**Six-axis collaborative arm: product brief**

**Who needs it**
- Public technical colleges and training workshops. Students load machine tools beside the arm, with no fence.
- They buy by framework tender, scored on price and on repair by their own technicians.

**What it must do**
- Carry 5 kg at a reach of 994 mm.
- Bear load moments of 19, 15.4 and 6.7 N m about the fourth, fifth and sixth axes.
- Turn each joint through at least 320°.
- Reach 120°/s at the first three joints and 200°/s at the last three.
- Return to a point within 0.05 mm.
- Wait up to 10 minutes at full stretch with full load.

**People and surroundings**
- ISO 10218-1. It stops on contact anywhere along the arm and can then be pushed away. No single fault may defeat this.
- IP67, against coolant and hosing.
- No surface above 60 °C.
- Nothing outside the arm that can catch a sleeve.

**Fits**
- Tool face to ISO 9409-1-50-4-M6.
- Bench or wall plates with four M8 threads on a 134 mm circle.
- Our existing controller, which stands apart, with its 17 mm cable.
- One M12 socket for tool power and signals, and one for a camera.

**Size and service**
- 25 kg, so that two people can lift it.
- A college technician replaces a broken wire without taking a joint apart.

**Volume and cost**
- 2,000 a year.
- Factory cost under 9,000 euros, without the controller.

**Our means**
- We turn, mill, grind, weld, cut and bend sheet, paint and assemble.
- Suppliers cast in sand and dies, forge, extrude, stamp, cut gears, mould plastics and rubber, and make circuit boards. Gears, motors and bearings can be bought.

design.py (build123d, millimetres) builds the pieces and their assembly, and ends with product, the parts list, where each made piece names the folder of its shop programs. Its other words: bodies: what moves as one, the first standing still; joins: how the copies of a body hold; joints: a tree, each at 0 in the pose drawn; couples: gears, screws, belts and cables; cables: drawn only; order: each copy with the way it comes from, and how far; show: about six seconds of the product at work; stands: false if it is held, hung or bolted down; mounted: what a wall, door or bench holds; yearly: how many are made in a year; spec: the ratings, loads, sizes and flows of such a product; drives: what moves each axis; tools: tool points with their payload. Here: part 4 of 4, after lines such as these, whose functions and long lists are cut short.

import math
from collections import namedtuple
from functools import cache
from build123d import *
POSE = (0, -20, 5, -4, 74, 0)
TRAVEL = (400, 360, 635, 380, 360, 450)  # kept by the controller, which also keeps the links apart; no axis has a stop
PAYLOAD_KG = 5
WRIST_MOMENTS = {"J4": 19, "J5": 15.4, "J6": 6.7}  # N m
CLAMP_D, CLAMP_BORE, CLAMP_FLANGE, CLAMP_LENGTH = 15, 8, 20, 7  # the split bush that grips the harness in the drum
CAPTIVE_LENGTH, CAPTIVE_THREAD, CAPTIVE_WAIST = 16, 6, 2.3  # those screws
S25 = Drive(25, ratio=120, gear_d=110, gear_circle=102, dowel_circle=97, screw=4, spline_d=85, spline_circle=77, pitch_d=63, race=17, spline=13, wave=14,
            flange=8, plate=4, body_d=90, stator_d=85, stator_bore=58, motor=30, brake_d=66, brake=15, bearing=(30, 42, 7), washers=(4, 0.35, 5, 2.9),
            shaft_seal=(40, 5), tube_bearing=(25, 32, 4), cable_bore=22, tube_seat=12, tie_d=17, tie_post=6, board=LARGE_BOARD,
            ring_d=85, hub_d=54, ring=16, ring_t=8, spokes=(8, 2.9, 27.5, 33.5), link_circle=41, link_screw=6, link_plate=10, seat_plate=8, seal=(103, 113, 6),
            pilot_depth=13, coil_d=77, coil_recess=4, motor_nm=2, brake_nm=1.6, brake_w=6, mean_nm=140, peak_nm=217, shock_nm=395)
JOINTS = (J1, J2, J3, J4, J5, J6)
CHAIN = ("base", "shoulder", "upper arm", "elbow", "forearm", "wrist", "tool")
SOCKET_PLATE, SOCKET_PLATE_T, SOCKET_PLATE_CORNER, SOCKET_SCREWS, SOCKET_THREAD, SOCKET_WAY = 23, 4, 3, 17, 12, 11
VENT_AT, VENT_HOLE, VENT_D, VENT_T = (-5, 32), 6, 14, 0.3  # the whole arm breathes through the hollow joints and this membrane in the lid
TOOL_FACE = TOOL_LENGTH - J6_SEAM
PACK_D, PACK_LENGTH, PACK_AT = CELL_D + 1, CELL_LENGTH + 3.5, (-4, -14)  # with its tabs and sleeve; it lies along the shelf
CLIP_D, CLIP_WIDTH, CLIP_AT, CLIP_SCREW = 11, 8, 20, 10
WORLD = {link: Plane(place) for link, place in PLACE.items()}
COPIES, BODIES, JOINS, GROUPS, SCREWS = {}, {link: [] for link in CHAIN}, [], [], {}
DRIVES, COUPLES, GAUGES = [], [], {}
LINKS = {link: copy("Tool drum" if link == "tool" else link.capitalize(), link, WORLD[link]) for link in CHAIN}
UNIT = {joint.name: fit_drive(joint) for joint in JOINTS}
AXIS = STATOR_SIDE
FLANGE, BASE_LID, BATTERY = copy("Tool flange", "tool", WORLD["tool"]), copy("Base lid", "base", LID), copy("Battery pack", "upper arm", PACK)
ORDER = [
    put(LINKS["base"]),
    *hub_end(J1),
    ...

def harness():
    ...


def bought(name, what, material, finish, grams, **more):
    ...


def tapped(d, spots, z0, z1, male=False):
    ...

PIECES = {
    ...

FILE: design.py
    **bought("Round socket", "M12 panel socket with cap, 8 poles, IP67", "brass CW617N", "chrome", 16, threads=tapped(SOCKET_THREAD, [(0, 0)], 0, 0.5 - SOCKET_PLATE_T, True)),
    **bought("Earth lug", "insulated flag terminal M4", "copper", "yellow plastic", 1.5),
    **bought("Battery pack", "lithium primary cell CR17335, 3 V 1.5 Ah, with PTC, tabs, sleeve and leads", "PVC", "#1f6b45 plastic", 19),
    **bought("Battery clip", f"nylon P-clip {PACK_D}", "PA6", "black plastic", 1.6),
    **bought("Base tie", f"cable tie with screw eye, closed to {S25.tie_d}", "PA6", "black plastic", 0.5),
    **bought("Cable clamp 14", f"split strain relief bush {CLAMP_D} x {CLAMP_BORE} with flange {CLAMP_FLANGE}", "rubber NBR", "black rubber", 1.5),
    **bought("Vent", f"self-adhesive membrane vent {VENT_D}, IP67, 0.8 l/min at 70 mbar", "PET", "white plastic", 0.1),
    **bought("Captive screw", f"captive socket cap screw M3 x {CAPTIVE_LENGTH}, waisted shank, class 12.9", "alloy steel 42CrMo4", "blackened steel", 1,
             threads=tapped(3, [(0, 0)], CAPTIVE_THREAD - CAPTIVE_LENGTH, -CAPTIVE_LENGTH, True)),
    **bought("Harness clip", f"nylon P-clip {CLIP_D}", "PA6", "black plastic", 1.2),
}

product = {
    "name": "Six-axis collaborative arm, 5 kg",
    "yearly": 2000,
    "pieces": PIECES,
    "bodies": BODIES,
    # "glue" is epoxy on stators, magnets, gauges, connectors and the lens, an oil-proof adhesive under the membranes, the vent's own adhesive ring, a sealing
    # retainer under the green rings, and on the encoder rings and the tubes' bearings a weak retainer that lets them be pulled off for a change of board or brake
    "joins": JOINS,
    "joints": [
        *({"name": j.name, "type": "hinge", "on": CHAIN[k], "moves": CHAIN[k + 1], "at": list(AXIS[j.name].offset(j.drive.race_face - j.drive.race / 2).origin),
           "axis": list(AXIS[j.name].z_dir * j.sense), "range": [-TRAVEL[k] / 2 - POSE[k], TRAVEL[k] / 2 - POSE[k]]} for k, j in enumerate(JOINTS)),
        *({"name": j.name + " rotor", "type": "hinge", "on": j.host, "moves": j.name + " rotor", "at": list(AXIS[j.name].origin), "axis": list(AXIS[j.name].z_dir)} for j in JOINTS),
    ],
    "couples": COUPLES,  # the flexspline is fixed and the circular spline drives, so the rotor turns ratio + 1 times
    "drives": DRIVES,
    "tools": [{"on": FLANGE, "at": list(WORLD["tool"].offset(TOOL_FACE).origin), "payload_kg": PAYLOAD_KG}],

    # The controller stands apart and holds the six servo amplifiers, the supplies and the two safety processors. All but the camera line and the base's earth
    # come in by the gland, and plug into the harness at the coupler on the base lid.
    # Motors: 200 V three-phase, one cable each (orange) from its amplifier to the motor connector, which the stator's leads (red) reach.
    #   J1, J2: 2.5 A, 4 A peak, on 0.5 mm2. J3: 1.6 A, 2.4 A peak, on 0.25 mm2. J4, J5: 1 A, 2.1 A peak, and J6: 0.6 A, 1.5 A peak, on 0.14 mm2. The connectors bear 7 A.
    # Earth: each motor cable has a fourth core of 0.5 mm2, 0.06 ohm to the wrist. From the motor connector it goes on (green and yellow) to a tag that is screwed
    #   to the bare motor housing, and that is screwed to the bare seat of its link. The base is earthed by the lug on its panel, which is bare there and under
    #   its screws. The lid has a tag and a lead of its own to the coupler. A core of 0.5 mm2, 0.06 ohm, runs from there through all six joints to a tag on the drum's
    #   bare floor. The flange and the socket plates are masked under their screws and in their threads, so that these bond them, the sockets and the tool to the drum.
    # Bus (grey), from board to board, J1 to J6 and on to the node in the drum, with a short stub to the node in the base. Its ten cores:
    #   logic 24 V 0.45 A, fused at 1 A, which no stop cuts; each board makes 5 V from it, and 3.3 V for each channel;
    #   brake 24 V 1.25 A on two cores, fused at 1.6 A, through the controller's stop relays; two returns, so that no pin carries over 0.85 A; the battery line;
    #   one RS-485 pair for each channel, 8 Mbit/s, polled at 8 kHz, terminated in the controller and by the drum's plug on its node.
    #   At every bus plug each pair passes a TVS array before it reaches a transceiver, and so does the tool's serial pair.
    # Sensing: each board has two channels, each with its own regulator, clock, processor, converter and pair. The first reads the ring on the rotor shaft
    #   and one gauge bridge, the second the ring on the cable tube and the other bridge (blue; a torque ring is read by the board on the same link).
    #   The safety processors compare both angles through the gear's ratio, and both torques.
    # Brakes: 0.25 A (J1 to J3) and 0.17 A (yellow and black). The first channel switches each, the second reads it back, and a clamp diode lets it close quickly.
    #   Once they are open the controller lowers their rail to 14 V, and all six coils then give off 10 W.
    # Heat: the twelve seals on the rotors take 65 W with every axis at top speed, 5 W of it at J6. A thermistor in each winding (white and black) and the sensor
    #   in each processor are read by the second channel. The controller lowers the duty from 80 C in a winding or 70 C on a board, which keeps the skin under
    #   51 C, and stops the arm at 100 C or 80 C.
    # Battery: 3 V, 15 uA (red and black), into the J2 board, where a diode and a resistor keep any fault of the bus from charging it. Through a further diode
    #   on each joint board it feeds only the chip that keeps the turn count.
    # Status light: 24 V 20 mA of the logic rail (a white and a black twin lead), green or red, from the J1 board.
    # Tool: 24 V 1.5 A with its input and output lines (black) to the first round socket, whose serial pair comes from the drum's node.
    # Camera (green): from the socket on the base to the second socket on the drum.
    # Contact stop: the servos slow the arm, back it off, and hold it under watch with the brakes open, so that a person can push it away.
    # Emergency stop: the button on the teach tablet, or a difference between the channels, has the servos slow the arm; then two relays cut the amplifiers
    #   and the brake rail. Sensors and light stay on, and the brakes close at standstill.
    # Release without drive power: a battery unit takes the controller's place on the floor cable and feeds both rails; it opens the chosen brake while
    #   its button is held. With the cover off, a button on each joint board does so without the processor.
    # Harness: fine-stranded single cores and twisted pairs, with no jacket. It is drawn through the finished arm from cover to cover, through open, lined bores, and
    #   its contacts are latched into their plugs afterwards; a broken core pulls its successor in the same way, with no joint parted. It is then gripped at mid-travel
    #   by the tie on the lid, the tie behind each drive and the bush in the drum, all of which open from a cover, the lid or the flange. Between them it lies in grease,
    "cables": harness(),
    "order": GROUPS + ORDER,
    "show": [
        {"move": {"J1": -50, "J2": 45, "J3": 10, "J4": 4, "J5": -24}, "seconds": 1.2},
        {"move": {"J2": 62, "J3": 16, "J5": -47, "J6": 120}, "seconds": 0.8},
        {"move": {"J2": 25, "J3": -10, "J5": 16}, "seconds": 0.6},
        {"move": {"J1": 60, "J2": 40, "J3": -20, "J4": 90, "J5": -20, "J6": -120}, "seconds": 1.4},
        {"move": {"J2": 60, "J3": 12, "J4": 4, "J5": -41, "J6": 0}, "seconds": 1},
        {"move": {"J1": 0, "J2": 0, "J3": 0, "J4": 0, "J5": 0}, "seconds": 1.2},
    ],
    "spec": {"grams": 25000, "ip": 67, "mates": [[FLANGE, "PCD 50"], [LINKS["base"], "PCD 134"]],
             "loads": [{"on": FLANGE, "newtons": 50, "way": [0, 0, -1]}, *({"joint": name, "newton_metres": moment} for name, moment in WRIST_MOMENTS.items())]},
    "stands": False,
    "mounted": [LINKS["base"]],
}
